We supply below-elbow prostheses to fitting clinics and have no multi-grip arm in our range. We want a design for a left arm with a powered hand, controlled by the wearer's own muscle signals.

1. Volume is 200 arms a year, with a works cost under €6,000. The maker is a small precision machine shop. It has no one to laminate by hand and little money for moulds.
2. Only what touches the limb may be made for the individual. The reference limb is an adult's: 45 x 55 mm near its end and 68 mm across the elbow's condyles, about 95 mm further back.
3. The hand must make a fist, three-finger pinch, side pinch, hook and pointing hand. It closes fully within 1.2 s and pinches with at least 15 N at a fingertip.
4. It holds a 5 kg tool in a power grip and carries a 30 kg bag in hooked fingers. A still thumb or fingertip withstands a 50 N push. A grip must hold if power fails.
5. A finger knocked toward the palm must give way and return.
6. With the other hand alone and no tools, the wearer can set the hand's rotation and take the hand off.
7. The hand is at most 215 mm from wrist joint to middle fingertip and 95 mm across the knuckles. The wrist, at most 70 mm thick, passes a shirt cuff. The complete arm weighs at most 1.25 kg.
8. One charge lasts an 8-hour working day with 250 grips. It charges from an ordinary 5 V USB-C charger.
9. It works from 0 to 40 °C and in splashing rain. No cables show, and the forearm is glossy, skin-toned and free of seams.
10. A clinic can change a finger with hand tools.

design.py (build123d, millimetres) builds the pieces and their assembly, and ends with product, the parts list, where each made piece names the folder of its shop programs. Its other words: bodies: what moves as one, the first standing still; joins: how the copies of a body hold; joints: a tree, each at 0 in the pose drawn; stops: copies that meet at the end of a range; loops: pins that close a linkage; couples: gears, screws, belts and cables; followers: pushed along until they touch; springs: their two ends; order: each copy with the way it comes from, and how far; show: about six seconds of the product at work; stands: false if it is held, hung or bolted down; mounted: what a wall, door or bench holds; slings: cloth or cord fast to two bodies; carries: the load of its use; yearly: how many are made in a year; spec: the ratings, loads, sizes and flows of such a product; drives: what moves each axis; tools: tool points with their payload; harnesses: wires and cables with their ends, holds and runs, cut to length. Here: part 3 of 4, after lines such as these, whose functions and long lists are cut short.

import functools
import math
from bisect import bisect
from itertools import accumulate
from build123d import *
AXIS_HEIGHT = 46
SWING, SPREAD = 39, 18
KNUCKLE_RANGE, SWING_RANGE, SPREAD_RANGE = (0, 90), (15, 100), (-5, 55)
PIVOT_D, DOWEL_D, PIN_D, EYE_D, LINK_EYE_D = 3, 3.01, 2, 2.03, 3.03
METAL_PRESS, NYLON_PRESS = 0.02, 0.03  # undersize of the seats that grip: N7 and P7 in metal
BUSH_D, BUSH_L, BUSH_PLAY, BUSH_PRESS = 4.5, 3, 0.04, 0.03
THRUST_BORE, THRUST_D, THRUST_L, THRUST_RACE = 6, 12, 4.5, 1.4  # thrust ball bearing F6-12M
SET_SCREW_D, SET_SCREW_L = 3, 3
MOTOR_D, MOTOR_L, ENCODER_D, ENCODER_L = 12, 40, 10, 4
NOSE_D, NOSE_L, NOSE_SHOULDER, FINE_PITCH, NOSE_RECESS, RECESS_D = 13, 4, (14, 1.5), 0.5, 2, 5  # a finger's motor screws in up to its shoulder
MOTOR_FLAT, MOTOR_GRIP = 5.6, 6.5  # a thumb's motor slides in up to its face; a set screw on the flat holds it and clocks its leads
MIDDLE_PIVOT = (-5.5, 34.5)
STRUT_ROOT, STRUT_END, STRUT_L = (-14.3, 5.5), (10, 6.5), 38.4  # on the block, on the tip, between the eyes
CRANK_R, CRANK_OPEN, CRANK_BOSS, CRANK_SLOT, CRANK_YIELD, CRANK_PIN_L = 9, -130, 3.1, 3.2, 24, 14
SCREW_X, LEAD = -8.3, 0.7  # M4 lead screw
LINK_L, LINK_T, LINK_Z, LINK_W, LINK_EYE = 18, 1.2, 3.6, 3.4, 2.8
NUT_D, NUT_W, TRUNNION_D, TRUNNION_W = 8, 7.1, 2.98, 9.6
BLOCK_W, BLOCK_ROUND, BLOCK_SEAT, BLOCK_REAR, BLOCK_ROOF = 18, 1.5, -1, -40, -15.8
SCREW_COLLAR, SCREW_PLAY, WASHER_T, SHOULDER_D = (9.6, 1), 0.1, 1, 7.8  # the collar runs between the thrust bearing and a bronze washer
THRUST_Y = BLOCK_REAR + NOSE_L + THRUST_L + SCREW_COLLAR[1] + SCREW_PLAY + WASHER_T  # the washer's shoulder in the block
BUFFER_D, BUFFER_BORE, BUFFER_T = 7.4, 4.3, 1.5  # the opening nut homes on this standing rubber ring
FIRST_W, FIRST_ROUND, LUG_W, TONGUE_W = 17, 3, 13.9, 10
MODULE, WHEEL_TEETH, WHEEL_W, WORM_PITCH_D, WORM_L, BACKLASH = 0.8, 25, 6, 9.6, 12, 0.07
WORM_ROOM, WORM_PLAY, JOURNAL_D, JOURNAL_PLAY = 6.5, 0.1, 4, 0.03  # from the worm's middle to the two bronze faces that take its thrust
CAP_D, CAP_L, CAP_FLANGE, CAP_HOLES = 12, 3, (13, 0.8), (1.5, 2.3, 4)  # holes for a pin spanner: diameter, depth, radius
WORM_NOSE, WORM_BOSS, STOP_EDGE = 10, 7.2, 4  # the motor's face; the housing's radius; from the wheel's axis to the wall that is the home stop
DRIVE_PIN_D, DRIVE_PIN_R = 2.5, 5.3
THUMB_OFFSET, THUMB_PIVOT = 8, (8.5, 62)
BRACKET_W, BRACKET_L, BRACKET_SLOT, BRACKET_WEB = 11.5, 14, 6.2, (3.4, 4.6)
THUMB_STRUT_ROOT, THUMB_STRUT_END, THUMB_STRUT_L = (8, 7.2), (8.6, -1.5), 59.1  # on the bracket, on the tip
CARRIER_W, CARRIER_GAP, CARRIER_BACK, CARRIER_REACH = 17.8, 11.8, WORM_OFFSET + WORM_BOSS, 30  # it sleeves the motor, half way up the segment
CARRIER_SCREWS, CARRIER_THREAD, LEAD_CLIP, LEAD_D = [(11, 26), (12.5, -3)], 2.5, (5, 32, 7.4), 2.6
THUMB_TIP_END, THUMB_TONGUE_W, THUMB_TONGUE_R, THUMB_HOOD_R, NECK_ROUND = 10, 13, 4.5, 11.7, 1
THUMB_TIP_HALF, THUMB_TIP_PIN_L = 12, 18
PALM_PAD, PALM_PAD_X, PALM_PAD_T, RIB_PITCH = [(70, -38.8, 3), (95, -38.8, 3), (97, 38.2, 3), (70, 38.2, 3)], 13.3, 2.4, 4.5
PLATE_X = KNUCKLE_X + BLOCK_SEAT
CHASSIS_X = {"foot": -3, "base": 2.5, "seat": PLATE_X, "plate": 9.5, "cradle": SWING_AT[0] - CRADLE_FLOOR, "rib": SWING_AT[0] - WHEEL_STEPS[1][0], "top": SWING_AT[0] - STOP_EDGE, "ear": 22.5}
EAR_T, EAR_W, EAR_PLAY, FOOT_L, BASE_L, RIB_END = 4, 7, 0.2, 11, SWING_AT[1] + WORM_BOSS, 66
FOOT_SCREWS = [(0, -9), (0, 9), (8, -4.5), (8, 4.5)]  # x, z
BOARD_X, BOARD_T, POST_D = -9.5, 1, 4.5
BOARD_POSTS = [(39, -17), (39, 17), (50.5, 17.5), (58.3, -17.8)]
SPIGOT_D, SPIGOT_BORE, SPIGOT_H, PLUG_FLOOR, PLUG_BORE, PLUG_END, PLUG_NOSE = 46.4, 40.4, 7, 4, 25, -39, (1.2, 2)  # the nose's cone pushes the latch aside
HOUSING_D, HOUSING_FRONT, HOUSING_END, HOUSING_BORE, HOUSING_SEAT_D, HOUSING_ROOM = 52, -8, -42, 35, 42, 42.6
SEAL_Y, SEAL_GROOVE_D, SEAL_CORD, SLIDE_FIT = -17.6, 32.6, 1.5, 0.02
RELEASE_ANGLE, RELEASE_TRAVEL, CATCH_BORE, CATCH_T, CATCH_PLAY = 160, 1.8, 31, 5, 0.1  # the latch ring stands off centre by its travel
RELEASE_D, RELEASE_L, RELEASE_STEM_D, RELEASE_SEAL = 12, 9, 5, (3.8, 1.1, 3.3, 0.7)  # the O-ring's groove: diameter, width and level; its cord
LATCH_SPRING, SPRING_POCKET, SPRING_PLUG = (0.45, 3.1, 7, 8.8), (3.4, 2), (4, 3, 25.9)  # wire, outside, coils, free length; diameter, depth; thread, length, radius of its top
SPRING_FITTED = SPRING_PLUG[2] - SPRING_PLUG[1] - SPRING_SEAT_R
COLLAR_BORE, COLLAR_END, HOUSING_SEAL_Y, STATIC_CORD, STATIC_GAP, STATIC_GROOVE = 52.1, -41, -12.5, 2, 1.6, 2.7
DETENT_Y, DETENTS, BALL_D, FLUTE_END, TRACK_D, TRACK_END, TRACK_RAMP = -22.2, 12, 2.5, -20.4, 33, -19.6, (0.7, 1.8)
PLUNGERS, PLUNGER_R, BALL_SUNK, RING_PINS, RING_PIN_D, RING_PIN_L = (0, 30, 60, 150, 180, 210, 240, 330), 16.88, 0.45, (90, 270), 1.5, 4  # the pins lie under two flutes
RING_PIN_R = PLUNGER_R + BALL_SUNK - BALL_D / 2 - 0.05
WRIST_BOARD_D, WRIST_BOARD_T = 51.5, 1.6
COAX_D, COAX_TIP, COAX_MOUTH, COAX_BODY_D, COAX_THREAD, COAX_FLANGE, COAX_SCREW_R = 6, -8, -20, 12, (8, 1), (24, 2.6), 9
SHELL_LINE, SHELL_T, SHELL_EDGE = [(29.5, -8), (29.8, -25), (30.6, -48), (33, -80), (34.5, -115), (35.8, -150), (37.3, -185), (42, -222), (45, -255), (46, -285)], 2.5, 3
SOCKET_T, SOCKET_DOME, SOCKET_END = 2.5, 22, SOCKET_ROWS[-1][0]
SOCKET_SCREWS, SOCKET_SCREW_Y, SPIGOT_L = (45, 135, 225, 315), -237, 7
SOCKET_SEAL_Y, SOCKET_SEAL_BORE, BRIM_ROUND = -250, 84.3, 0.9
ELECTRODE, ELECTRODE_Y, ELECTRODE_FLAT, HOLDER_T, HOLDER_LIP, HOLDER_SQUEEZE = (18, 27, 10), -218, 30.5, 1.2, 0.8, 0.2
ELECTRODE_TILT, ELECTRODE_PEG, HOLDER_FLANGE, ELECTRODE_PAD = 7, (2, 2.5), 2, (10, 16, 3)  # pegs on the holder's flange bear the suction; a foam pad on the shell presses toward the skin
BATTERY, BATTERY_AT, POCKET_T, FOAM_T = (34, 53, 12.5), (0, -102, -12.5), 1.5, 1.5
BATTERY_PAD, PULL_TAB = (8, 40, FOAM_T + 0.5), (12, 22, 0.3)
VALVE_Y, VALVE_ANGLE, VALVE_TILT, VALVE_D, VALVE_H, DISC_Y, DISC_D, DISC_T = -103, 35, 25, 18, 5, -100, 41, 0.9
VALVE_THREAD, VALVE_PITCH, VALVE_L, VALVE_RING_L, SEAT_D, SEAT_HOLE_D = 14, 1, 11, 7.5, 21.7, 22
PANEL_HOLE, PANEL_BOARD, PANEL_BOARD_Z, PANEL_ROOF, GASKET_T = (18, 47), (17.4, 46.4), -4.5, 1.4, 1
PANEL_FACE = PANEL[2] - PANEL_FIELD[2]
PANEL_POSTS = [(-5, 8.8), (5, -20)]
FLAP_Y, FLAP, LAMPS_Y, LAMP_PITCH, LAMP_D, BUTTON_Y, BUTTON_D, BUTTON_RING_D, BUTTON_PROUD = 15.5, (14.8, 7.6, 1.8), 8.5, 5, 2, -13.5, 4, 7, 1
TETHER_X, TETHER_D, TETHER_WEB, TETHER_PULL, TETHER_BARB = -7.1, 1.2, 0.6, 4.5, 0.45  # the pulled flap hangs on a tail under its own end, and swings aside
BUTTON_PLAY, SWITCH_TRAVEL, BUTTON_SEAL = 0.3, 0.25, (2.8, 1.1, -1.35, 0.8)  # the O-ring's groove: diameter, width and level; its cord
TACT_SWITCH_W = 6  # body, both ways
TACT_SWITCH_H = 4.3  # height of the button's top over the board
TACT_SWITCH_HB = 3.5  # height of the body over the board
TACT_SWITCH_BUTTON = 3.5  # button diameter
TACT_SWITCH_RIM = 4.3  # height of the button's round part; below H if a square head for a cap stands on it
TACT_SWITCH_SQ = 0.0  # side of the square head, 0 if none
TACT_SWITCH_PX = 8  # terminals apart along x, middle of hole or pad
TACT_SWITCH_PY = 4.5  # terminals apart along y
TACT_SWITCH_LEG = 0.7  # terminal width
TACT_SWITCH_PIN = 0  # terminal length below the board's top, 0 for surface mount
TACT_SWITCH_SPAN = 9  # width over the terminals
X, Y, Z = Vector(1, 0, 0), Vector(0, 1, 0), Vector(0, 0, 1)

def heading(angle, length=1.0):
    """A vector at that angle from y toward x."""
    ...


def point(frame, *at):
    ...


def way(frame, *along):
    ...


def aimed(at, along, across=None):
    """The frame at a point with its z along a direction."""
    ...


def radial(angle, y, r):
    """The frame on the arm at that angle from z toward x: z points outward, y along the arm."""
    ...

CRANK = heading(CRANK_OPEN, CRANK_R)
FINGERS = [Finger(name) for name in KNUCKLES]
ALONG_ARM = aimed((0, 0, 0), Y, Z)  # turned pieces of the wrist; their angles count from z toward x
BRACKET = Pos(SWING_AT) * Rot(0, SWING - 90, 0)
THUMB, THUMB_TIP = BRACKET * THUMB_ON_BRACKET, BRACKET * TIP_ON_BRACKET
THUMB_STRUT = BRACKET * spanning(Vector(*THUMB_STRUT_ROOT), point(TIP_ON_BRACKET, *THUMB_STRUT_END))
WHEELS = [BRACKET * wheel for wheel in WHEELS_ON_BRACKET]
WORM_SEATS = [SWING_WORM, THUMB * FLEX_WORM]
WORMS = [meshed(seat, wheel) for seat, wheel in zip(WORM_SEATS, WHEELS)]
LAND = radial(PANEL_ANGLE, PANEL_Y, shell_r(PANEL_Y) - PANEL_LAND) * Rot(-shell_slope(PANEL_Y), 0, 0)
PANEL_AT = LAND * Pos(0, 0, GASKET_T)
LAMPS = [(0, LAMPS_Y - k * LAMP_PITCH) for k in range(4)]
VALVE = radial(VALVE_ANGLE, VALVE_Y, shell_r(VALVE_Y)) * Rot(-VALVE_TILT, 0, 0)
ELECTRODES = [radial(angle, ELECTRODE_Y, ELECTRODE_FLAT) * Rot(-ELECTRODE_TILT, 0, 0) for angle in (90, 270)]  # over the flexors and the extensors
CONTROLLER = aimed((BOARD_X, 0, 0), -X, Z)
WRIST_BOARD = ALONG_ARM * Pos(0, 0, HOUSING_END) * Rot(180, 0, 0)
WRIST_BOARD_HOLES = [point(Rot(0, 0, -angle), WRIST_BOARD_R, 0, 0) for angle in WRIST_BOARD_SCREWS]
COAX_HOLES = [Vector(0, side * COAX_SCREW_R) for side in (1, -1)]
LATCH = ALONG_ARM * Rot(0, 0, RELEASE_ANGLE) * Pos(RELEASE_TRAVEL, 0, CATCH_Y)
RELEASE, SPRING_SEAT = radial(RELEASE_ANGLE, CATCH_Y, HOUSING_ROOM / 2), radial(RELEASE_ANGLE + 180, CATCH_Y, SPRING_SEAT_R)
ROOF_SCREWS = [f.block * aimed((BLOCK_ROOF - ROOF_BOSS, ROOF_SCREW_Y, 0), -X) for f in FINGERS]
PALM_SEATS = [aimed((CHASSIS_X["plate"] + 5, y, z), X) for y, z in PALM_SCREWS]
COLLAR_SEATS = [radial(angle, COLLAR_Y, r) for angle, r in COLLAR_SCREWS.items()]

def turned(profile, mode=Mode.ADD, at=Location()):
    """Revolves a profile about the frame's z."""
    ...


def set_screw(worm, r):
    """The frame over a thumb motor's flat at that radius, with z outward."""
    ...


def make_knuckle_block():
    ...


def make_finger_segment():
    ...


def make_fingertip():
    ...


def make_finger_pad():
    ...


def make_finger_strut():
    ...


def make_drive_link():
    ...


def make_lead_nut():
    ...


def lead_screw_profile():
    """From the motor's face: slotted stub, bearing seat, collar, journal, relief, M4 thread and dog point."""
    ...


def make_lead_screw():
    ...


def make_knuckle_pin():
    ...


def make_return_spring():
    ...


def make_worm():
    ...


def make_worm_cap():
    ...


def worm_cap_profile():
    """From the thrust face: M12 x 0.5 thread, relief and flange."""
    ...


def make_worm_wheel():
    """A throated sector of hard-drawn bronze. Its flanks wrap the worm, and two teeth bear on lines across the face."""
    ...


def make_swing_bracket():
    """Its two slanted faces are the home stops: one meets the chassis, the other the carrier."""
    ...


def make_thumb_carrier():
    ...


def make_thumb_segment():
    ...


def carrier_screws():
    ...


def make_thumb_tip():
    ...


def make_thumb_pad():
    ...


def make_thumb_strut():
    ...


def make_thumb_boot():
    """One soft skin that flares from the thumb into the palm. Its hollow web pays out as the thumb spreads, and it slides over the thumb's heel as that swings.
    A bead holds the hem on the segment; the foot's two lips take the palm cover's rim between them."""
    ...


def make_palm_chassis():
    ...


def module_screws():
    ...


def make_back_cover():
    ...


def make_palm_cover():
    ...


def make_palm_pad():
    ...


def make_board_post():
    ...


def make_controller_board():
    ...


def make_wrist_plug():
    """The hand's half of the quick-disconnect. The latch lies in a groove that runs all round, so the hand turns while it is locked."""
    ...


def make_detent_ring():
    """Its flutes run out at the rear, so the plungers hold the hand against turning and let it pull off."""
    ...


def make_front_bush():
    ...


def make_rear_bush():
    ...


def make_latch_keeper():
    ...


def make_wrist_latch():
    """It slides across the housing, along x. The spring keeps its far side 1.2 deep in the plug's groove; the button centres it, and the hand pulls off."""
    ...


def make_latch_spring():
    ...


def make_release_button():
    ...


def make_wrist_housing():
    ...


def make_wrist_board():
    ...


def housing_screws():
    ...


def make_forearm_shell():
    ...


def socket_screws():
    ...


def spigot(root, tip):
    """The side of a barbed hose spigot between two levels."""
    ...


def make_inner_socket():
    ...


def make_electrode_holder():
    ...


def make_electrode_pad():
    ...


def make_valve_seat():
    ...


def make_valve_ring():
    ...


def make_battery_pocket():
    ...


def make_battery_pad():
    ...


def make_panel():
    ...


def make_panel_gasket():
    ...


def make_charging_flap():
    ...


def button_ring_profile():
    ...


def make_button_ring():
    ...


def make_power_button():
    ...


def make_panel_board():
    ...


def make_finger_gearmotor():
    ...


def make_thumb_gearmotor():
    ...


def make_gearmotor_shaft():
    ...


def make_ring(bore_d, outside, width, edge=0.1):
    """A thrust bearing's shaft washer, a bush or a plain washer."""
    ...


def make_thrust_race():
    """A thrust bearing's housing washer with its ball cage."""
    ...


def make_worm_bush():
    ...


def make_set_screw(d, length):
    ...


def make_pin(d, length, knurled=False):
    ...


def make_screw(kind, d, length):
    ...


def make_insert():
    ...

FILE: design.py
def make_e_clip():
    with BuildPart() as clip:
        with BuildSketch():
            Circle(3)
            Circle(1.15, mode=Mode.SUBTRACT)
            Rectangle(4, 1.94, align=(Align.MIN, Align.CENTER), mode=Mode.SUBTRACT)
        extrude(amount=0.6)
    return clip.part


def make_o_ring(mean_d, cord):
    with BuildPart() as ring:
        Torus(mean_d / 2, cord / 2)
    return ring.part


def make_plunger():
    with BuildPart() as body:
        turned([(0, -9), (1.7, -9), (2, -8.7), (2, -0.3), (1.7, 0), (1.23, 0), (1.3, -0.15), (1.3, -5.5), (0, -5.5)])
        with Locations((0, 0, -9)):
            Box(8, 0.6, 1.4, mode=Mode.SUBTRACT)
    return body.part


def make_plunger_ball():
    with BuildPart() as ball:
        with Locations((0, 0, -BALL_SUNK)):
            Sphere(BALL_D / 2)
    return ball.part


def make_coaxial_plug():
    r, boss, (flange_d, flange_t) = COAX_D / 2, COAX_BODY_D / 2 - 1, COAX_FLANGE
    with BuildPart() as plug:
        turned([(0, HOUSING_END), (flange_d / 2, HOUSING_END), (flange_d / 2, HOUSING_END + flange_t), (boss, HOUSING_END + flange_t), (boss, COAX_MOUTH - 0.5), (r, COAX_MOUTH - 0.5),
                (r, COAX_TIP - 1), (r - 0.7, COAX_TIP), (0, COAX_TIP)])
        with Locations(*[(p.X, p.Y, HOUSING_END) for p in COAX_HOLES]):
            Cylinder(1, 8, mode=Mode.SUBTRACT)
    return plug.part


def make_coaxial_socket():
    r, out, nose = COAX_D / 2 + 0.3, COAX_BODY_D / 2, COAX_THREAD[0] / 2
    with BuildPart() as socket:
        turned([(0, COAX_TIP + 1), (r, COAX_TIP + 1), (r, COAX_MOUTH + 1), (r + 1, COAX_MOUTH), (out, COAX_MOUTH), (out, -PLUG_FLOOR), (nose, -PLUG_FLOOR), (nose, -1), (nose - 0.5, -0.5), (0, -0.5)])
        with Locations((0, 0, COAX_MOUTH)):
            Box(COAX_BODY_D + 1, 1.6, 3, mode=Mode.SUBTRACT)
    return socket.part


def make_electrode():
    w, l, h = ELECTRODE
    with BuildPart() as electrode:
        with BuildSketch():
            RectangleRounded(w, l, 3)
        extrude(amount=h - 0.6)
        with BuildSketch():
            with GridLocations(0, l / 3, 1, 3):
                SlotOverall(w - 5, 4)
        extrude(amount=-0.6)
        with Locations((0, 0, SOCKET_T + 1 + HOLDER_FLANGE + ELECTRODE_PEG[0] / 2)):
            Cylinder(ELECTRODE_PEG[0] / 2, l + 2 * ELECTRODE_PEG[1], rotation=(90, 0, 0))
    return electrode.part


def make_battery():
    with BuildPart() as pack:
        Box(*BATTERY)
        fillet(pack.edges().filter_by(Axis.Y), 2)
        with Locations((0, -(BATTERY[1] + PULL_TAB[1]) / 2)):
            Box(*PULL_TAB)
    return pack.part


def make_valve_body():
    r, thread = VALVE_D / 2, VALVE_THREAD / 2
    with BuildPart() as valve:
        turned([(1, -VALVE_L - SPIGOT_L), *reversed(spigot(-VALVE_L, -VALVE_L - SPIGOT_L)), (thread - 0.6, -VALVE_L), (thread, 0.6 - VALVE_L), (thread, 0), (r, 0), (r, VALVE_H, 0.6), (r - 1, VALVE_H),
                (r - 1, 1), (3.03, 1), (3.03, -7), (1, -7)])
    return valve.part


def make_valve_button():
    r = VALVE_D / 2 - 1.1
    with BuildPart() as button:
        turned([(0, -5), (3, -5), (3, 2.5), (r, 2.5), (r, VALVE_H + 0.5, 0.4), (0, VALVE_H + 0.8)])
    return button.part


def make_tact_switch_body():
    side, pin = TACT_SWITCH_W / 2, TACT_SWITCH_PX / 2
    leg = [(side - 0.3, 1), (side - 0.3, 1.3), (side + 0.7, 1.3), (side + 0.7, 0.3), (TACT_SWITCH_SPAN / 2, 0.3), (TACT_SWITCH_SPAN / 2, 0), (side + 0.4, 0), (side + 0.4, 1)]
    if TACT_SWITCH_PIN:  # kinked, so that it holds in the board until it is soldered
        leg = [(side - 0.3, 1), (side - 0.3, 1.3), (pin + 0.15, 1.3), (pin + 0.15, 0), (TACT_SWITCH_SPAN / 2, -1), (pin + 0.15, -2), (pin + 0.1, -TACT_SWITCH_PIN),
               (pin - 0.1, -TACT_SWITCH_PIN), (pin - 0.15, -2), (TACT_SWITCH_SPAN / 2 - 0.3, -1), (pin - 0.15, 0), (pin - 0.15, 1)]
    with BuildPart() as body:
        with Locations((0, 0, (TACT_SWITCH_HB - 0.4) / 2)):
            Box(TACT_SWITCH_W, TACT_SWITCH_W, TACT_SWITCH_HB - 0.4)
        with Locations((0, 0, TACT_SWITCH_HB - 0.2)):
            Box(TACT_SWITCH_W - 0.3, TACT_SWITCH_W - 0.3, 0.4)  # the steel cover
        with Locations(*[(s * 0.38 * TACT_SWITCH_W, t * 0.38 * TACT_SWITCH_W, TACT_SWITCH_HB + 0.1) for s in (-1, 1) for t in (-1, 1)]):
            Cylinder(0.07 * TACT_SWITCH_W, 0.2)  # the pegs that rivet it on
        with Locations((0, 0, TACT_SWITCH_HB)):
            Cylinder(TACT_SWITCH_BUTTON / 2 + 0.1, 2.6, mode=Mode.SUBTRACT)
        for y in (-TACT_SWITCH_PY / 2, TACT_SWITCH_PY / 2):
            with BuildSketch(Plane.XZ.offset(y)):
                with BuildLine():
                    Polyline(*leg, close=True)
                make_face()
                mirror(about=Plane.YZ)
            extrude(amount=TACT_SWITCH_LEG / 2, both=True)
    return body.part


def make_tact_switch_button():
    with BuildPart() as button:
        with Locations((0, 0, TACT_SWITCH_HB - 0.8)):
            Cylinder(TACT_SWITCH_BUTTON / 2, TACT_SWITCH_RIM - TACT_SWITCH_HB + 0.8, align=(Align.CENTER, Align.CENTER, Align.MIN))
        chamfer(button.faces().sort_by(Axis.Z)[-1].edges(), 0.15)
        if TACT_SWITCH_SQ:
            with Locations((0, 0, (TACT_SWITCH_RIM + TACT_SWITCH_H) / 2)):
                Box(TACT_SWITCH_SQ, TACT_SWITCH_SQ, TACT_SWITCH_H - TACT_SWITCH_RIM)  # a cap presses onto it
    return button.part


if __name__ == "__main__":
    ARM = Pos(0, 0, AXIS_HEIGHT)

    def copies(part, frames):
        return [ARM * frame * part for frame in frames]

    def pairs(frames, outside, length):
        """Two places in each frame, for parts of that length whose outer faces are that far apart."""
        return [frame * Pos(0, 0, z) for frame in frames for z in (outside / 2 - length, -outside / 2)]

    screws = [f.screw for f in FINGERS]
    noses = [seat * Pos(0, 0, -WORM_NOSE) for seat in WORM_SEATS]
    plungers = [radial(angle, DETENT_Y, PLUNGER_R) * Rot(180, 0, 0) for angle in PLUNGERS]
    face = PANEL_AT * Pos(0, 0, PANEL_FACE)
    ears = BRACKET_L + 2 * (EAR_PLAY + EAR_T)
    bushes = (pairs([f.first for f in FINGERS], LUG_W, BUSH_L) + pairs([f.tip for f in FINGERS], TONGUE_W, BUSH_L) + pairs([THUMB * Pos(*THUMB_PIVOT)], THUMB_TONGUE_W, BUSH_L)
              + pairs([THUMB], CARRIER_W, BUSH_L) + pairs(WHEELS[:1], ears - 2, BUSH_L))
    assembly = Compound(children=[
        ARM * make_forearm_shell(),  # Forearm shell-1
        ARM * make_inner_socket(),  # Inner socket-1
        ARM * ALONG_ARM * Pos(0, 0, SOCKET_SEAL_Y) * make_o_ring(SOCKET_SEAL_BORE - STATIC_GAP, STATIC_CORD),  # Socket seal-1
        *copies(make_insert(), [seat * Pos(0, 0, -SHELL_T - 0.1) for seat in socket_screws()]),  # Socket insert
        *copies(make_screw("sunk", 3, 6), socket_screws()),  # Socket screw
        *copies(make_electrode_holder(), ELECTRODES),  # Electrode holder
        *copies(make_electrode(), [site * Pos(0, 0, -SOCKET_T - 1) for site in ELECTRODES]),  # Electrode
        *copies(make_electrode_pad(), [site * Pos(0, 0, ELECTRODE[2] - SOCKET_T - 1.6) for site in ELECTRODES]),  # Electrode pad
        ARM * VALVE * make_valve_seat(),  # Valve seat-1
        ARM * VALVE * make_valve_ring(),  # Valve ring-1
        ARM * VALVE * make_valve_body(),  # Valve body-1
        ARM * VALVE * make_valve_button(),  # Valve button-1
        ARM * Pos(BATTERY_AT) * make_battery_pocket(),  # Battery pocket-1
        ARM * Pos(BATTERY_AT) * Pos(0, 0, BATTERY[2] / 2 - 0.5) * make_battery_pad(),  # Battery pad-1
        ARM * Pos(BATTERY_AT) * make_battery(),  # Battery-1
        ARM * LAND * make_panel_gasket(),  # Panel gasket-1
        ARM * PANEL_AT * make_panel(),  # Panel-1
        ARM * face * Pos(0, FLAP_Y) * make_charging_flap(),  # Charging flap-1
        ARM * face * Pos(0, BUTTON_Y) * make_button_ring(),  # Button ring-1
        ARM * face * Pos(0, BUTTON_Y) * make_power_button(),  # Power button-1
        ARM * face * Pos(0, BUTTON_Y, BUTTON_SEAL[2]) * make_o_ring(BUTTON_SEAL[0] / 2 + button_ring_profile()[0][0], BUTTON_SEAL[3]),  # Button seal-1
        *copies(make_pin(LAMP_D, 7), [face * Pos(*spot, -6.9) for spot in LAMPS]),  # Light guide
        ARM * PANEL_AT * Pos(0, 0, PANEL_BOARD_Z - BOARD_T) * make_panel_board(),  # Panel board-1
        ARM * PANEL_AT * Pos(0, BUTTON_Y, PANEL_BOARD_Z) * make_tact_switch_body(),  # Power switch-1
        ARM * PANEL_AT * Pos(0, BUTTON_Y, PANEL_BOARD_Z) * make_tact_switch_button(),  # Power switch button-1
        *copies(make_screw("tapping", 2.2, 6.5), [PANEL_AT * aimed((*spot, PANEL_BOARD_Z - BOARD_T), -Z) for spot in PANEL_POSTS]),  # Panel screw
        ARM * ALONG_ARM * make_wrist_housing(),  # Wrist housing-1
        *copies(make_screw("sunk", 3, 8), housing_screws()),  # Housing screw
        ARM * ALONG_ARM * make_wrist_plug(),  # Wrist plug-1
        ARM * ALONG_ARM * make_front_bush(),  # Front bush-1
        ARM * ALONG_ARM * make_rear_bush(),  # Rear bush-1
        ARM * ALONG_ARM * make_detent_ring(),  # Detent ring-1
        *copies(make_pin(RING_PIN_D, RING_PIN_L), [radial(angle, DETENT_Y, RING_PIN_R - RING_PIN_L) for angle in RING_PINS]),  # Ring pin
        ARM * ALONG_ARM * Pos(0, 0, SEAL_Y) * make_o_ring((SEAL_GROOVE_D + HOUSING_BORE) / 2, SEAL_CORD),  # Wrist seal-1
        ARM * ALONG_ARM * Pos(0, 0, HOUSING_SEAL_Y) * make_o_ring(COLLAR_BORE - STATIC_GAP, STATIC_CORD),  # Housing seal-1
        ARM * LATCH * make_wrist_latch(),  # Wrist latch-1
        ARM * ALONG_ARM * make_latch_keeper(),  # Latch keeper-1
        ARM * SPRING_SEAT * make_latch_spring(),  # Latch spring-1
        ARM * SPRING_SEAT * Pos(0, 0, SPRING_FITTED + SPRING_PLUG[1]) * make_set_screw(*SPRING_PLUG[:2]),  # Spring screw-1
        ARM * RELEASE * make_release_button(),  # Release button-1
        ARM * RELEASE * Pos(0, 0, RELEASE_SEAL[2]) * make_o_ring((RELEASE_SEAL[0] + RELEASE_STEM_D) / 2, RELEASE_SEAL[3]),  # Release seal-1
        ARM * RELEASE * Pos(0, 0, RELEASE_L) * make_screw("sunk", 2, 12),  # Release screw-1
        *copies(make_plunger(), plungers),  # Ball plunger
        *copies(make_plunger_ball(), plungers),  # Plunger ball
        ARM * ALONG_ARM * make_coaxial_plug(),  # Coaxial plug-1
        ARM * ALONG_ARM * make_coaxial_socket(),  # Coaxial socket-1
        ARM * WRIST_BOARD * make_wrist_board(),  # Wrist board-1
        *copies(make_screw("pan", 2, 5), [WRIST_BOARD * Pos(spot + Z * WRIST_BOARD_T) for spot in WRIST_BOARD_HOLES + COAX_HOLES]),  # Wrist board screw
        ARM * make_palm_chassis(),  # Palm chassis-1
        *copies(make_screw("cap", 3, 10), [aimed((x, -PLUG_FLOOR, z), -Y) for x, z in FOOT_SCREWS]),  # Chassis screw
        *copies(make_board_post(), [aimed((PLATE_X, *spot), X) for spot in BOARD_POSTS]),  # Board post
        ARM * CONTROLLER * make_controller_board(),  # Controller board-1
        *copies(make_screw("pan", 2, 20), [aimed((BOARD_X - BOARD_T, *spot), -X) for spot in BOARD_POSTS]),  # Controller screw
        ARM * make_back_cover(),  # Back cover-1
        ARM * make_palm_cover(),  # Palm cover-1

        ARM * Plane.YZ.offset(PALM_PAD_X).location * make_palm_pad(),  # Palm pad-1
        *copies(make_screw("pan", 2, 5), ROOF_SCREWS),  # Back screw
        *copies(make_screw("pan", 2, 8), PALM_SEATS),  # Palm screw
        *copies(make_screw("sunk", 2, 5), COLLAR_SEATS),  # Collar screw
        *copies(make_knuckle_block(), [f.block for f in FINGERS]),  # Knuckle block
        *copies(make_screw("sunk", 2, 8), module_screws()),  # Block screw
        *copies(make_finger_gearmotor(), screws),  # Finger gearmotor
        *copies(make_gearmotor_shaft(), screws),  # Finger gearmotor shaft
        *copies(make_ring(THRUST_BORE, THRUST_D - 0.2, THRUST_RACE), [screw * Pos(0, 0, THRUST_L - THRUST_RACE) for screw in screws]),  # Thrust bearing inner
        *copies(make_thrust_race(), screws),  # Thrust bearing outer
        *copies(make_lead_screw(), screws),  # Lead screw
        *copies(make_ring(JOURNAL_D, THRUST_D + METAL_PRESS, WASHER_T), [f.block * aimed((SCREW_X, THRUST_Y, 0), -Y) for f in FINGERS]),  # Thrust washer
        *copies(make_ring(BUFFER_BORE, BUFFER_D, BUFFER_T), [f.block * aimed((SCREW_X, THRUST_Y, 0), Y) for f in FINGERS]),  # Nut buffer
        *copies(make_lead_nut(), [f.nut for f in FINGERS]),  # Lead nut
        *copies(make_drive_link(), pairs([f.link for f in FINGERS], 2 * (LINK_Z + LINK_T), LINK_T)),  # Drive link
        *copies(make_pin(PIVOT_D, CRANK_PIN_L), [f.first * Pos(CRANK - Z * CRANK_PIN_L / 2) for f in FINGERS]),  # Crank pin
        *copies(make_finger_segment(), [f.first for f in FINGERS]),  # Finger segment
        *copies(make_fingertip(), [f.tip for f in FINGERS]),  # Fingertip
        *copies(make_finger_pad(), [f.tip for f in FINGERS]),  # Finger pad
        *copies(make_finger_strut(), [f.strut for f in FINGERS]),  # Finger strut
        *copies(make_ring(PIVOT_D + BUSH_PLAY, BUSH_D + BUSH_PRESS, BUSH_L), bushes),  # Bush
        *copies(make_knuckle_pin(), [f.block for f in FINGERS]),  # Knuckle pin
        *copies(make_e_clip(), [f.block * Pos(0, 0, -BLOCK_W / 2 - 0.65) * Rot(0, 0, -90) for f in FINGERS]),  # Knuckle clip
        *copies(make_pin(PIVOT_D, 16, knurled=True), [f.first * Pos(*MIDDLE_PIVOT, FIRST_W / 2 - 16) for f in FINGERS]),  # Pivot pin
        *copies(make_pin(PIN_D, 10), [f.block * Pos(*STRUT_ROOT, -5) for f in FINGERS] + [BRACKET * Pos(*THUMB_STRUT_ROOT, -5)]),  # Strut pin
        *copies(make_pin(PIN_D, 10, knurled=True), [f.tip * Pos(*STRUT_END, -5) for f in FINGERS]),  # Tip pin
        *copies(make_return_spring(), [f.first for f in FINGERS]),  # Return spring
        *copies(make_thumb_gearmotor(), noses),  # Thumb gearmotor
        *copies(make_gearmotor_shaft(), [worm * Pos(0, 0, -WORM_NOSE) for worm in WORMS]),  # Thumb gearmotor shaft
        *copies(make_worm(), WORMS),  # Worm
        *copies(make_worm_bush(), [seat * Pos(0, 0, -WORM_ROOM) for seat in WORM_SEATS]),  # Worm bush
        *copies(make_worm_cap(), [seat * Pos(0, 0, WORM_ROOM) for seat in WORM_SEATS]),  # Worm cap
        *copies(make_set_screw(SET_SCREW_D, SET_SCREW_L), [set_screw(seat, MOTOR_FLAT + SET_SCREW_L) for seat in WORM_SEATS]),  # Motor set screw
        *copies(make_worm_wheel(), WHEELS),  # Worm wheel
        *copies(make_pin(DRIVE_PIN_D, 10), [wheel * Pos(DRIVE_PIN_R, 0, -5) for wheel in WHEELS]),  # Drive pin
        ARM * BRACKET * make_swing_bracket(),  # Swing bracket-1
        ARM * WHEELS[0] * Pos(0, 0, -11) * make_pin(DOWEL_D, 22),  # Thumb axle-1
        ARM * THUMB * Pos(0, 0, -8) * make_pin(DOWEL_D, 16),  # Flexion pin-1
        ARM * THUMB_TIP * Pos(0, 0, -11) * make_pin(PIVOT_D, 22, knurled=True),  # Thumb pin-1
        ARM * THUMB_TIP * Pos(*THUMB_STRUT_END, -THUMB_TIP_PIN_L / 2) * make_pin(PIN_D, THUMB_TIP_PIN_L, knurled=True),  # Thumb tip pin-1
        ARM * THUMB * make_thumb_carrier(),  # Thumb carrier-1
        ARM * THUMB * make_thumb_segment(),  # Thumb segment-1
        *copies(make_screw("sunk", CARRIER_THREAD, 5), [THUMB * seat for seat in carrier_screws()]),  # Carrier screw
        ARM * THUMB_TIP * make_thumb_tip(),  # Thumb tip-1
        ARM * THUMB_TIP * make_thumb_pad(),  # Thumb pad-1
        ARM * THUMB_STRUT * make_thumb_strut(),  # Thumb strut-1
        ARM * THUMB * make_thumb_boot(),  # Thumb boot-1
    ])


# ---------------------------------------------------------------- the product

ANODISED, NYLON, RUBBER, SKIN = "#26262a anodised aluminium", "#26262a plastic", "#1c1c1f rubber", "#f5bd8f paint"  # black pieces are sintered from black powder


def at(frame, *spot):
    return [round(v, 3) for v in point(frame, *(spot or (0, 0, 0))) + Z * AXIS_HEIGHT]


def to(frame, *along):
    return [round(v, 6) for v in way(frame, *along)]


def made(name, material, finish, **more):
    return {name: {"folder": name.lower().replace(" ", "_"), "material": material, "finish": finish, **more}}


def bought(name, what, **more):
    return {name: {"bought": what, **more}}


def thread(male, d, pitch, start, end):
    return {"male": male, "d": d, "pitch": pitch, "from": list(start), "to": list(end)}


def n(name, *numbers):
    return [f"{name}-{k}" for k in numbers]


def hinge(name, on, frame, axis, limits=None, **more):
    return {"name": name, "type": "hinge", "on": on, "moves": more.pop("moves", name), "at": at(frame), "axis": to(frame, axis), **({"range": list(limits)} if limits else {}), **more}


def slide(name, on, frame, axis, limits):
    return {**hinge(name, on, frame, axis, limits), "type": "slide"}


def put(what, frame=None, side=None, travel=30, **more):
    return {"put": [what] if isinstance(what, str) else what, **({"from": to(frame, side), "travel": travel} if side else {}), **more}


def each(name, frames, side=Z, travel=20, first=1):
    return [put(f"{name}-{k}", frame, side, travel) for k, frame in enumerate(frames, first)]


def group(name, *steps):
    return {"group": name, "steps": list(steps)}


def bushed(first, frame):
    return [put(f"Bush-{first}", frame, Z, 10), put(f"Bush-{first + 1}", frame, -Z, 10)]


def thrust_bearing(k):
    return [f"Thrust bearing inner-{k}", f"Thrust bearing outer-{k}"]


HERE = Location()
# The motors' maker supplies the threaded nose, the flat and the tang to order.
FINGER_DRIVE = "coreless DC gear motor 12 mm, 7.4 V 4 W, 19000 rpm, planetary 16:1, magnetic encoder, nose M13 x 0.5"
THUMB_DRIVE = "coreless DC gear motor 12 mm, 7.4 V 4 W, 19000 rpm, planetary 64:1, magnetic encoder"
COAXIAL, SUCTION_VALVE = "for quick-disconnect wrists, 4 poles, turns without end, gold contacts, 6 A", "one-way suction socket valve with release button, M14 x 1"
PLUNGER = "ball plunger M4 x 9, slot, steel, heavy spring, 12 to 18 N, with locking patch"
TACT_SWITCH, THRUST_BEARING = "sealed tactile switch 6 x 6 x 4.3, surface mount, 1.8 N", "thrust ball bearing F6-12M 6 x 12 x 4.5, stainless, 1590 N static"
NOSE = [thread(True, NOSE_D, FINE_PITCH, (0, 0, -NOSE_L), (0, 0, 0))]
STEEL = {"material": "stainless steel", "finish": "stainless steel"}

PIECES = {
    **made("Forearm shell", "ASA", SKIN), **made("Inner socket", "PA12", "#efe6d6 plastic"), **made("Electrode holder", "silicone", "#d8d2c6 rubber"),
    **made("Valve seat", "PA12", "#dc9458 paint"), **made("Valve ring", "aluminium 6061-T6", "aluminium"),
    **made("Battery pocket", "PA12", "white plastic"), **made("Battery pad", "foam", "grey foam"), **made("Electrode pad", "foam", "grey foam"),
    **made("Panel gasket", "foam", "black foam"), **made("Panel", "PA12", "#17171c plastic"), **made("Charging flap", "rubber EPDM", RUBBER),  # the gasket has closed cells
    **made("Button ring", "acrylic", "white plastic"), **made("Power button", "acetal (POM)", "black plastic"),
    **made("Panel board", "FR4", "green plastic"), **made("Wrist board", "FR4", "green plastic"), **made("Controller board", "FR4", "green plastic"),
    **made("Wrist housing", "aluminium 6061-T6", "aluminium"), **made("Wrist plug", "aluminium 7075-T6", "aluminium"), **made("Palm chassis", "aluminium 6061-T6", "aluminium"),
    **made("Detent ring", "stainless steel 420", "stainless steel"), **made("Wrist latch", "stainless steel 303", "stainless steel"), **made("Release button", "stainless steel 303", "stainless steel"),
    **made("Front bush", "acetal (POM)", "white plastic"), **made("Rear bush", "acetal (POM)", "white plastic"), **made("Latch keeper", "acetal (POM)", "white plastic"),
    **made("Latch spring", "stainless steel 304", "stainless steel"),
    **made("Board post", "acetal (POM)", "white plastic"), **made("Back cover", "PA12", NYLON), **made("Palm cover", "PA12", NYLON), **made("Palm pad", "rubber NBR", RUBBER),
    **made("Knuckle block", "aluminium 7075-T6", ANODISED), **made("Finger segment", "aluminium 7075-T6", ANODISED),
    **made("Lead screw", "stainless steel 303", "stainless steel", threads=[thread(True, 4, LEAD, (0, 0, lead_screw_profile()[-5][1]), (0, 0, lead_screw_profile()[-3][1]))]),
    **made("Lead nut", "phosphor bronze", "bronze", threads=[thread(False, 4, LEAD, (0, -NUT_D / 2, 0), (0, NUT_D / 2, 0))]),
    **made("Drive link", "stainless steel 304", "stainless steel"), **made("Finger strut", "stainless spring steel 301", "stainless steel"), **made("Thumb strut", "stainless spring steel 301", "stainless steel"),
    **made("Fingertip", "PA12", NYLON), **made("Finger pad", "rubber NBR", RUBBER), **made("Knuckle pin", "stainless steel 303", "stainless steel"),
    **made("Return spring", "stainless spring steel 301", "stainless steel", flexible=True),
    **made("Worm", "stainless steel 420", "stainless steel"), **made("Worm wheel", "phosphor bronze", "bronze"),
    **made("Worm cap", "phosphor bronze", "bronze", threads=[thread(True, CAP_D, FINE_PITCH, (0, 0, 0), (0, 0, worm_cap_profile()[3][1]))]),
    **made("Swing bracket", "aluminium 6061-T6", "aluminium"), **made("Thumb carrier", "aluminium 6061-T6", "aluminium"),
    **made("Thumb segment", "PA12", NYLON), **made("Thumb tip", "PA12", NYLON),
    **made("Thumb pad", "rubber NBR", RUBBER), **made("Thumb boot", "rubber EPDM", RUBBER),  # 30 Shore A
    **bought("Finger gearmotor", FINGER_DRIVE, **STEEL, grams=21.5, threads=NOSE), **bought("Finger gearmotor shaft", FINGER_DRIVE, **STEEL, grams=0.25),
    **bought("Thumb gearmotor", THUMB_DRIVE, **STEEL, grams=22), **bought("Thumb gearmotor shaft", THUMB_DRIVE, **STEEL, grams=0.25),
    **bought("Thrust bearing inner", THRUST_BEARING, **STEEL, grams=0.85), **bought("Thrust bearing outer", THRUST_BEARING, **STEEL, grams=1.35),
    **bought("Thrust washer", "oiled sintered bronze thrust washer 4 x 12 x 1", material="sintered bronze", finish="bronze", grams=0.65),
    **bought("Nut buffer", "flat rubber washer for M4, 4.3 x 7.4 x 1.5, NBR 90 Shore A", material="rubber NBR", finish=RUBBER, grams=0.05),
    **bought("Worm bush", "oiled sintered bronze flanged bush 4 x 6 x 3, flange 8 x 1", material="sintered bronze", finish="bronze", grams=0.45),
    **bought("Bush", "wrapped composite bush 3 x 4.5 x 3", material="mild steel strip with sintered bronze and PTFE lining", finish="tin-plated steel", grams=0.2),
    **bought("Wrist seal", "ORING 32x1.5"), **bought("Housing seal", "ORING 48x2"), **bought("Socket seal", "ORING 79x2"), **bought("Button seal", "ORING 2.6x0.8"),
    **bought("Release seal", "ORING 3.7x0.7"), **bought("Release screw", "ISO10642 M2x12"), **bought("Spring screw", "ISO4026 M4x3"),
    **bought("Ball plunger", PLUNGER, material="mild steel", finish="blackened steel", grams=0.67, threads=[thread(True, 4, 0.7, (0, 0, -9), (0, 0, 0))]),
    **bought("Plunger ball", PLUNGER, material="hardened steel", finish="steel", grams=0.06),
    **bought("Coaxial plug", f"coaxial plug {COAXIAL}, board mount", material="PBT", finish="black plastic", grams=5,
             threads=[thread(False, 2, 0.4, (p.X, p.Y, HOUSING_END), (p.X, p.Y, HOUSING_END + COAX_FLANGE[1])) for p in COAX_HOLES]),
    **bought("Coaxial socket", f"coaxial socket {COAXIAL}, with leads", material="PBT", finish="blue plastic", grams=3.5, threads=[thread(True, *COAX_THREAD, (0, 0, -PLUG_FLOOR), (0, 0, -0.5))]),
    **bought("Electrode", "myoelectric electrode 27 x 18 x 10, 5 to 19 V, 90 to 450 Hz, adjustable gain", material="ABS", finish="grey plastic", grams=4.4),
    **bought("Battery", "lithium polymer battery pack 2S 7.4 V 1.2 Ah 10C, with protection board, thermistor and pull tab", material="lithium polymer", finish="blue plastic", grams=48),
    **bought("Valve body", SUCTION_VALVE, material="aluminium", finish="chrome", grams=6, threads=[thread(True, VALVE_THREAD, VALVE_PITCH, (0, 0, 0), (0, 0, -VALVE_L))]),
    **bought("Valve button", SUCTION_VALVE, material="acetal", finish="#25282e plastic", grams=1),
    **bought("Power switch", TACT_SWITCH, material="pa6", finish="black plastic", grams=0.25), **bought("Power switch button", TACT_SWITCH, material="pom", finish="grey plastic", grams=0.025),
    **bought("Light guide", "press-fit light pipe 2 x 7", material="PC", finish="white plastic", grams=0.03),
    **bought("Socket insert", "INSERT M3x4"), **bought("Socket screw", "ISO10642 M3x6"), **bought("Housing screw", "ISO10642 M3x8"), **bought("Chassis screw", "ISO4762 M3x10"),
    **bought("Panel screw", "TAPPING 2.2x6.5"), **bought("Wrist board screw", "ISO7045 M2x5"), **bought("Controller screw", "ISO7045 M2x20"),
    **bought("Back screw", "ISO7045 M2x5"), **bought("Palm screw", "ISO7045 M2x8"), **bought("Collar screw", "ISO10642 M2x5"), **bought("Carrier screw", "ISO10642 M2.5x5"), **bought("Block screw", "ISO10642 M2x8"),
    **bought("Crank pin", "hardened needle roller 3 x 14, stainless", material="hardened stainless steel, 58 HRC", finish="stainless steel", grams=0.8),
    **bought("Motor set screw", "ISO4026 M3x3"), **bought("Strut pin", "ISO2338 2x10"), **bought("Knuckle clip", "DIN6799 2.3"),
    **bought("Pivot pin", "hinge pin 3 x 16, stainless, knurled at one end", **STEEL, grams=0.9), **bought("Thumb pin", "hinge pin 3 x 22, stainless, knurled at one end", **STEEL, grams=1.2),
    **bought("Tip pin", "hinge pin 2 x 10, hardened, nickel plated, knurled at one end", material="hardened steel", finish="nickel-plated steel", grams=0.25),
    **bought("Thumb tip pin", "hinge pin 2 x 18, hardened, nickel plated, knurled at one end", material="hardened steel", finish="nickel-plated steel", grams=0.45),
    **bought("Flexion pin", "hardened dowel pin 3 m6 x 16, stainless C1, ISO 8734", material="hardened stainless steel, 52 HRC", finish="stainless steel", grams=0.9),
    **bought("Thumb axle", "hardened dowel pin 3 m6 x 22, stainless C1, ISO 8734", material="hardened stainless steel, 52 HRC", finish="stainless steel", grams=1.1),
    **bought("Drive pin", "coiled spring pin ISO 8748 2.5 x 10, stainless", **STEEL, grams=0.3), **bought("Ring pin", "coiled spring pin ISO 8750 1.5 x 4, stainless", **STEEL, grams=0.04),
}

BODIES = {
    "forearm": ["Forearm shell-1"],
    "palm": ["Wrist plug-1", "Wrist seal-1", "Coaxial socket-1", "Palm chassis-1", "Controller board-1", "Back cover-1", "Palm cover-1", "Palm pad-1",
             "Detent ring-1", *n("Ring pin", 1, 2), "Thumb gearmotor-1", "Worm bush-1", "Worm cap-1", "Motor set screw-1", *n("Bush", 21, 22), *n("Palm screw", 1, 2), *n("Collar screw", 1, 2, 3),
             *n("Block screw", *range(1, 9)), *[f"{name}-{k}" for k in range(1, 5) for name in ("Chassis screw", "Board post", "Controller screw", "Back screw")]],
    "swing worm": ["Worm-1", "Thumb gearmotor shaft-1"],
    "thumb bracket": ["Swing bracket-1", "Thumb axle-1", "Flexion pin-1", "Strut pin-5", *n("Worm wheel", 1, 2), *n("Drive pin", 1, 2)],
    "thumb": ["Thumb carrier-1", "Thumb segment-1", "Thumb boot-1", "Thumb gearmotor-2", "Worm bush-2", "Worm cap-2", "Motor set screw-2", *n("Bush", 17, 18, 19, 20), *n("Carrier screw", 1, 2, 3, 4)],
    "flexion worm": ["Worm-2", "Thumb gearmotor shaft-2"],
    "thumb tip": ["Thumb tip-1", "Thumb pad-1", "Thumb tip pin-1", "Thumb pin-1"],
    "thumb strut": ["Thumb strut-1"],
    "wrist release": ["Wrist latch-1", "Release button-1", "Release seal-1", "Release screw-1"],
    "charging flap": ["Charging flap-1"], "valve button": ["Valve button-1"], "power button": ["Power button-1", "Button seal-1"], "power switch": ["Power switch button-1"],
    **{f"detent {k}": [f"Plunger ball-{k}"] for k in range(1, len(PLUNGERS) + 1)},
}

JOINTS = [
    # The other hand turns the wrist, without end; eight plungers in the hard ring's twelve flutes hold it with about 2.2 N m.
    # Its bushes stand 17 apart: leaning on the palm with 300 N puts 1.9 kN, or 9 MPa, on the front one.
    # With the button under the forearm pressed (9 N), the hand pulls off; pushed back on, it latches by itself. A 30 kg bag puts 11 MPa on the latch's square flank.
    {**hinge("wrist", "forearm", ALONG_ARM * Pos(0, 0, DETENT_Y), Z, moves="palm", holds_by=["Plunger ball-1", "Detent ring-1"]),
     "type": "turn-slide", "range": {"slide": [0, HOUSING_FRONT - PLUG_END + 4], "turn": [-180, 180]}, "comes_out": True, "after": {"wrist release": RELEASE_TRAVEL}},
    slide("wrist release", "forearm", RELEASE, -Z, (0, RELEASE_TRAVEL)),
    # As in any hand, thumb, fingers and palm can meet within their ranges; the grips close them in turn, and the current limit stops a digit that touches.
    hinge("thumb swing", "palm", BRACKET, Y, [end - SWING for end in SWING_RANGE], moves="thumb bracket"),
    hinge("thumb flexion", "thumb bracket", THUMB, Z, [SPREAD - end for end in reversed(SPREAD_RANGE)], moves="thumb"),
    hinge("thumb tip", "thumb", THUMB_TIP, Z), hinge("thumb strut", "thumb bracket", THUMB_STRUT, Z),
    hinge("swing worm", "palm", WORMS[0], Z), hinge("flexion worm", "thumb", WORMS[1], Z),
    slide("valve button", "forearm", VALVE, -Z, (0, 1.5)),
    {**hinge("charging flap", "forearm", PANEL_AT * Pos(TETHER_X, FLAP_Y, PANEL_FACE), Z, holds_by=["Charging flap-1", "Panel-1"]),
     "type": "turn-slide", "range": {"slide": [0, TETHER_PULL], "turn": [-180, 180]}, "after": {"charging flap.slide": TETHER_PULL}},
    *[slide(name, "forearm", PANEL_AT * Pos(0, BUTTON_Y), -Z, (0, travel)) for name, travel in (("power button", BUTTON_PLAY + SWITCH_TRAVEL), ("power switch", SWITCH_TRAVEL))],
    *[slide(f"detent {k}", "forearm", radial(angle, DETENT_Y, PLUNGER_R), Z, (0, 0.8)) for k, angle in enumerate(PLUNGERS, 1)],
]
LOOPS = [{"between": ["thumb strut", "thumb tip"], "at": at(THUMB_TIP, *THUMB_STRUT_END), "axis": to(THUMB, Z)}]
COUPLES = [{"follows": "swing worm", "drive": "thumb swing", "ratio": -WHEEL_TEETH, "between": ["Worm-1", "Worm wheel-1"]},
           {"follows": "flexion worm", "drive": "thumb flexion", "ratio": -WHEEL_TEETH, "between": ["Worm-2", "Worm wheel-2"]}]

# Each motor gives 1.5 mN m without end at 0.45 A, and 4.8 mN m at the bridges' limit of 1.33 A.
# Thumb: gearhead 64:1 at 73 %, worm 25:1 at 32 % with its thrust faces, which keep it locked down to a friction of 0.05.
# The throated wheels bear 210 MPa on their flanks at the rated torque, 370 at the limit and 650, standing, under a 50 N push on the thumb.
# Finger: gearhead 16:1 at 81 %, screw at 31 %, so 173 N at most on the crank and 21 N at the pad in a pinch.
# Every drive homes slowly, at a third of that current: the nuts on their buffers, the thumb on the bracket's two stops.
DRIVES = [{"joint": joint, "by": [f"Thumb gearmotor-{k}", f"Thumb gearmotor shaft-{k}"], "rated": 0.56, "peak": 1.8, "speed": 71} for k, joint in enumerate(("thumb swing", "thumb flexion"), 1)]

# Motor noses, worm caps and all screws in metal take medium thread lock; the housing screws' heads and the rim of the release button's hole are bedded in sealant.
# Finger pads, buffers and the boot's foot are bonded with primer and a flexible cyanoacrylate,
# valve seat, rings and pocket with epoxy, the detent ring with retaining compound.
# Gasket, foam pads and palm pad are self-adhesive. The boards are conformally coated. The O-rings that slide take silicone grease.
JOINS = [
    *[[a, b, "glue"] for a, b in (("Valve seat-1", "Forearm shell-1"), ("Battery pocket-1", "Forearm shell-1"), ("Battery pad-1", "Battery pocket-1"), ("Panel gasket-1", "Forearm shell-1"),
                                  ("Button ring-1", "Panel-1"), ("Palm pad-1", "Palm cover-1"),
                                  ("Thumb pad-1", "Thumb tip-1"), ("Valve ring-1", "Valve seat-1"), ("Thumb boot-1", "Palm cover-1"),
                                  ("Detent ring-1", "Wrist plug-1"))],
    *[[a, b, "press"] for names, b in ((n("Socket insert", 1, 2, 3, 4), "Inner socket-1"), (n("Light guide", 1, 2, 3, 4), "Panel-1"), (n("Ring pin", 1, 2), "Wrist plug-1"),
                                       (["Front bush-1", "Rear bush-1", "Latch keeper-1"], "Wrist housing-1"), (n("Bush", 21, 22) + ["Worm bush-1"], "Palm chassis-1"),
                                       (n("Bush", 19, 20) + ["Worm bush-2"], "Thumb carrier-1"), (["Thumb pin-1", "Thumb tip pin-1"], "Thumb tip-1"), (n("Bush", 17, 18), "Thumb segment-1"),
                                       (["Thumb axle-1", "Flexion pin-1", "Strut pin-5", *n("Drive pin", 1, 2)], "Swing bracket-1")) for a in names],
    *[join for k in (1, 2) for join in ([f"Electrode holder-{k}", "Inner socket-1", "snap"], [f"Electrode-{k}", f"Electrode holder-{k}", "press"], [f"Drive pin-{k}", f"Worm wheel-{k}", "press"],
                                        [f"Electrode pad-{k}", f"Electrode-{k}", "glue"])],
    ["Power switch-1", "Panel board-1", "solder"], ["Coaxial plug-1", "Wrist board-1", "solder"],
    ["Thumb boot-1", "Thumb segment-1", "snap"], ["Panel-1", "Forearm shell-1", "snap"], ["Battery-1", "Battery pocket-1", "snap"],
]

MODULES = []
for k, f in enumerate(FINGERS, 1):
    name, two, spring, links = f.name, (2 * k - 1, 2 * k), f"Return spring-{k}", (f"{f.name} link", f"{f.name} twin link")
    BODIES["palm"] += [f"{piece}-{k}" for piece in ("Knuckle block", "Finger gearmotor", "Thrust bearing outer", "Thrust washer", "Nut buffer", "Knuckle pin", "Knuckle clip", "Strut pin")]
    BODIES |= {f"{name} finger": [f"Finger segment-{k}", spring, f"Crank pin-{k}", f"Pivot pin-{k}", *n("Bush", *two)],
               f"{name} tip": [f"Fingertip-{k}", f"Finger pad-{k}", f"Tip pin-{k}", *n("Bush", 2 * k + 7, 2 * k + 8)],
               f"{name} strut": [f"Finger strut-{k}"], **{link: [f"Drive link-{j}"] for link, j in zip(links, two)}, f"{name} nut": [f"Lead nut-{k}"],
               f"{name} screw": [f"Lead screw-{k}", f"Finger gearmotor shaft-{k}", f"Thrust bearing inner-{k}"]}
    JOINTS += [hinge(f"{name} knuckle", "palm", f.first, -Z, [end - f.bend for end in KNUCKLE_RANGE], moves=f"{name} finger"),
               hinge(f"{name} tip", f"{name} finger", f.tip, -Z), hinge(f"{name} strut", "palm", f.strut, -Z),
               slide(f"{name} nut", "palm", f.nut, Y, None),
               *[hinge(link, f"{name} nut", f.link, -Z) for link in links], hinge(f"{name} screw", "palm", f.screw, Z)]
    LOOPS += [{"between": [f"{name} strut", f"{name} tip"], "at": at(f.tip, *STRUT_END), "axis": to(f.block, Z)},
              *[{"between": [link, f"{name} finger"], "at": at(f.first, CRANK), "axis": to(f.block, Z)} for link in links]]  # the spring keeps this pin at the end of its slot
    COUPLES += [{"follows": f"{name} screw", "drive": f"{name} nut", "ratio": -360 / LEAD, "between": [f"Lead screw-{k}", f"Lead nut-{k}"]}]
    DRIVES += [{"joint": f"{name} knuckle", "by": [f"Finger gearmotor-{k}", f"Finger gearmotor shaft-{k}"], "rated": 0.48, "peak": 1.55, "speed": 98}]  # at mid stroke; 0.7 of the torque when open
    JOINS += [[f"Finger pad-{k}", f"Fingertip-{k}", "glue"], [f"Knuckle clip-{k}", f"Knuckle pin-{k}", "snap"], [f"Nut buffer-{k}", f"Thrust washer-{k}", "glue"],
              *[[copy, f"Finger segment-{k}", "press"] for copy in BODIES[f"{name} finger"][3:]], *[[copy, f"Fingertip-{k}", "press"] for copy in BODIES[f"{name} tip"][2:]],
              *[[f"{piece}-{k}", f"Knuckle block-{k}", "press"] for piece in ("Strut pin", "Thrust washer")]]  # the crank pin slides in by hand, and the block's cheeks keep it
    MODULES += [
        group(f"{name} tip", put(f"Fingertip-{k}"), *bushed(2 * k + 7, f.tip), put(f"Finger pad-{k}", f.tip, heading(70)), put(f"Finger strut-{k}", f.tip, X), put(f"Tip pin-{k}", f.tip, Z)),
        group(f"{name} nut", put(f"Lead nut-{k}"), put(f"Drive link-{two[0]}", f.nut, Z), put(f"Drive link-{two[1]}", f.nut, -Z)),
        group(f"{name} finger", put(f"Finger segment-{k}"), *bushed(two[0], f.first), put(f"@{name} tip", f.first, heading(26 if f.bend < 60 else 7), 60), put(f"Pivot pin-{k}", f.first, Z),
              put(spring, f.first, X), put(f"@{name} nut", f.first, -Y), put(f"Crank pin-{k}", f.first, Z)),
        group(f"{name} screw", put(f"Lead screw-{k}"), put(thrust_bearing(k), f.screw, -Z)),
        group(f"{name} washer", put(f"Thrust washer-{k}"), put(f"Nut buffer-{k}", f.screw, Z)),
        group(f"{name} module", put(f"Knuckle block-{k}"), put(f"@{name} washer", f.screw, -Z), put(f"@{name} finger", f.block, X, 50), put(f"Knuckle pin-{k}", f.block, Z), put(f"Knuckle clip-{k}", f.block, Y),
              put(f"Strut pin-{k}", f.block, -Z), put(f"@{name} screw", f.screw, -Z, 40), put([f"Finger gearmotor-{k}", f"Finger gearmotor shaft-{k}"], f.screw, -Z)),
    ]


def worm_drive(k):
    seat = WORM_SEATS[k - 1]
    return [*(put(f"{piece}-{k}", seat, Z, 40) for piece in ("Worm bush", "Worm", "Worm cap")), put([f"Thumb gearmotor-{k}", f"Thumb gearmotor shaft-{k}"], seat, -Z, 40), put(f"Motor set screw-{k}", seat, X)]


ORDER = [
    *MODULES,
    group("carrier", put("Thumb carrier-1"), *bushed(19, THUMB), *worm_drive(2)),
    group("thumb tip", put("Thumb tip-1"), put("Thumb pad-1", THUMB_TIP, heading(-30)), put("Thumb strut-1", THUMB_TIP, heading(-140)), put("Thumb tip pin-1", THUMB_TIP, Z)),
    group("thumb", put("Swing bracket-1"), put("Worm wheel-1", BRACKET, -X), put("Drive pin-1", BRACKET, -Y), put("Worm wheel-2", BRACKET, X), put("Drive pin-2", BRACKET, Z),
          put("@carrier", THUMB, X), put("Flexion pin-1", THUMB, Z), put("Thumb segment-1", THUMB, X), *bushed(17, THUMB), put("@thumb tip", THUMB, Y, 70), put("Thumb pin-1", THUMB, Z), put("Strut pin-5", BRACKET, Z),
          *each("Carrier screw", [THUMB * seat for seat in carrier_screws()])),
    group("detent ring", put("Detent ring-1"), put("Wrist seal-1", HERE, Y)),
    group("contacts", put("Wrist board-1"), put("Coaxial plug-1", HERE, Y), put(n("Wrist board screw", 4, 5), HERE, -Y)),
    group("wrist housing", put("Wrist housing-1"), put("Front bush-1", HERE, Y), put("Rear bush-1", HERE, -Y), put("Wrist latch-1", HERE, -Y), put("Latch keeper-1", HERE, -Y),
          put("Latch spring-1", SPRING_SEAT, Z), put("Spring screw-1", SPRING_SEAT, Z), put("Housing seal-1", HERE, Y),
          *[put([f"Ball plunger-{k}", f"Plunger ball-{k}"], radial(angle, 0, 0), Z) for k, angle in enumerate(PLUNGERS, 1)],
          put("@contacts", HERE, -Y, 40), put(n("Wrist board screw", 1, 2, 3), HERE, -Y)),
    group("release button", put("Release button-1"), put("Release seal-1", RELEASE, -Z)),
    group("palm cover", put("Palm cover-1"), put("Palm pad-1", HERE, X)),
    group("hand", put("Palm chassis-1"), put("Bush-21", HERE, Y), put("Bush-22", HERE, -Y), *worm_drive(1),
          *[step for k, f in enumerate(FINGERS, 1) for step in (put(f"@{f.name} module", f.block, Y, 90), put(n("Block screw", 2 * k - 1, 2 * k), HERE, X, 9))],
          put("@palm cover", path=[[11.5, 0, 0], [0, -35, 0], [60, 0, 0]]), put(n("Palm screw", 1, 2), HERE, X, 16),
          put("@thumb", HERE, X, 50), put("Thumb axle-1", path=[[0, 23, 0], [50, 0, 0]]), put("Wrist plug-1", HERE, -Y), put(n("Chassis screw", 1, 2, 3, 4), HERE, -Y, 40),
          put("Coaxial socket-1", HERE, -Y, 45), put("@detent ring", HERE, -Y), *each("Ring pin", [radial(angle, 0, 0) for angle in RING_PINS]),
          put(n("Board post", 1, 2, 3, 4), HERE, -X), put("Controller board-1", HERE, -X), put(n("Controller screw", 1, 2, 3, 4), HERE, -X),
          put("Thumb boot-1", THUMB, Y, 120),
          put("Back cover-1", HERE, -X), put(n("Back screw", 1, 2, 3, 4), HERE, -X), *each("Collar screw", COLLAR_SEATS)),
    group("panel board", put("Panel board-1"), put(["Power switch-1", "Power switch button-1"], LAND, Z)),
    group("button", put("Power button-1"), put("Button seal-1", LAND, Z)),
    group("panel", put("Panel-1"), put(n("Light guide", 1, 2, 3, 4), LAND, Z), put("Button ring-1", LAND, -Z), put("@button", LAND, -Z), put("@panel board", LAND, -Z),
          put(n("Panel screw", 1, 2), LAND, -Z), put("Charging flap-1", LAND, Z)),
    group("battery", put("Battery pocket-1"), put("Battery pad-1", HERE, -Y, 60), put("Battery-1", HERE, -Y, 60)),
    group("socket", put("Inner socket-1"), put("Socket seal-1", HERE, Y, 100), *each("Socket insert", socket_screws()), *each("Electrode holder", ELECTRODES), *each("Electrode", ELECTRODES), *each("Electrode pad", ELECTRODES)),
    put("Forearm shell-1"), put("Valve seat-1", VALVE, Z), put("Valve ring-1", VALVE, Z), put(["Valve body-1", "Valve button-1"], VALVE, Z), put("@battery", HERE, -Y, 220),
    put("@socket", HERE, -Y, 150), *each("Socket screw", socket_screws()), put("Panel gasket-1", LAND, Z), put("@panel", LAND, Z),  # the air tube goes onto the valve through the panel's opening
    put("@wrist housing", HERE, Y, 50), *each("Housing screw", housing_screws()), put("@release button", RELEASE, Z), put("Release screw-1", RELEASE, Z),
    put("@hand", HERE, Y, 50, aside={copy: to(RELEASE, -Z * RELEASE_TRAVEL) for copy in BODIES["wrist release"]}),
]


def grip(seconds, wrist, swing, spread, *bends):
    fingers = {f"{f.name} knuckle": bend - f.bend for f, bend in zip(FINGERS, bends)}
    return {"move": {"wrist.turn": wrist, "thumb swing": swing - SWING, "thumb flexion": SPREAD - spread, **fingers}, "seconds": seconds}


# Rails. Pack: two lithium polymer cells, 7.4 V, 12 A at most, to panel BT1 ("Battery"); USB-C gives 5 V, 0.9 A to its charger. The arm is taken off to charge.
#   +7V4: from the panel's slow 5 A fuse and switch Q1; a press of the button cuts all drives, a long press switches them on. 2.7 A with every motor at its rating;
#   for under a second, which the fuse lets pass, 6.7 A when five drives close on a grip and 8 A with all six at their limit.
#   It runs by "Supply" and 15 A plugs to the wrist board, and by the 6 A coaxial plug and socket and "Hand lead", three wires a pole, to controller J7.
#   +3V3: controller U5, 75 mA, for the processor, the six encoders and the Bluetooth module U6, by which the prosthetist sets gains, thresholds and grips.
# Motors, each with its encoder on the same lead, 0.45 A rated and held to 1.33 A, over two 1 A contacts a pole: index J1 and middle J2 on U2,
#   ring J3 and little J4 on U3, thumb swing J5 and thumb flexion J6 on U4. Screws and worms lock themselves, so there are no brakes.
# Sensors: the electrodes by "Electrode 1" and "Electrode 2" to wrist J4 and J3, and by the coaxial plug's two signal poles to the processor's converter;
#   the pack's thermistor by "Thermistor" to panel J2 and the charger.
HAND_NETS = ["+7V4", "GND"] * 3 + ["EMG1", "EMG2"]


def motor_nets(k):
    """The eight leads of a gear motor: two to each end of the winding, encoder supply, channels A and B, ground."""
    return [f"M{k}_P", f"M{k}_P", f"M{k}_N", f"M{k}_N", "+3V3", f"M{k}_A", f"M{k}_B", "GND"]


def lead(copy, frame, spot, out, row, pitch, by="lead"):
    return {"on": copy, "by": by, "at": at(frame, *spot), "out": to(frame, out), "row": to(frame, row), "pitch": pitch}


def socket(board, ref, **more):
    return {"board": f"{board} board-1", "ref": ref, **more}


def held(by, copy, frame, spot, along):
    return {"by": by, "on": copy, "at": at(frame, *spot), "along": to(frame, along)}


def harness(name, after, a, b, run, wires, holds=None, **more):
    """One run from end a to end b. Its places are in the arm's frame; its wires are (net, kind, amps) from pin 1 on."""
    via = ["a", *[at(HERE, *stop) if isinstance(stop, (tuple, Vector)) else stop for stop in run], "b"]
    return {"name": name, "after": after, "ends": {"a": a, "b": b}, "holds": holds or {}, "runs": [via],
            "wires": [[net, f"a.{pin}", f"b.{pin}", kind, amps] for pin, (net, kind, amps) in enumerate(wires, 1)], **more}


def motor_harness(k, name, after, start, run, holds=None):
    colours = ("red", "red", "black", "black", "orange", "yellow", "white", "blue")
    wires = [(net, f"AWG32 silicone {colour}", 0.23 if pin < 4 else 0.01) for pin, (net, colour) in enumerate(zip(motor_nets(k), colours))]
    return harness(f"{name} motor", after, start, socket("Controller", f"J{k}", after="Controller screw-1", keyed="by its length and a numbered sleeve"), run, wires, holds)


def hand_wires():
    kinds = {"+7V4": ("red", 0.9), "GND": ("black", 0.9), "EMG1": ("yellow", 0.001), "EMG2": ("green", 0.001)}
    return [(net, f"AWG26 PTFE {kinds[net][0]}", kinds[net][1]) for net in HAND_NETS]


RIB_TOP, THUMB_LEAD = CHASSIS_X["rib"] + LEAD_D / 2, (4, 3, ENCODER_L / 2 - WORM_NOSE - MOTOR_L)
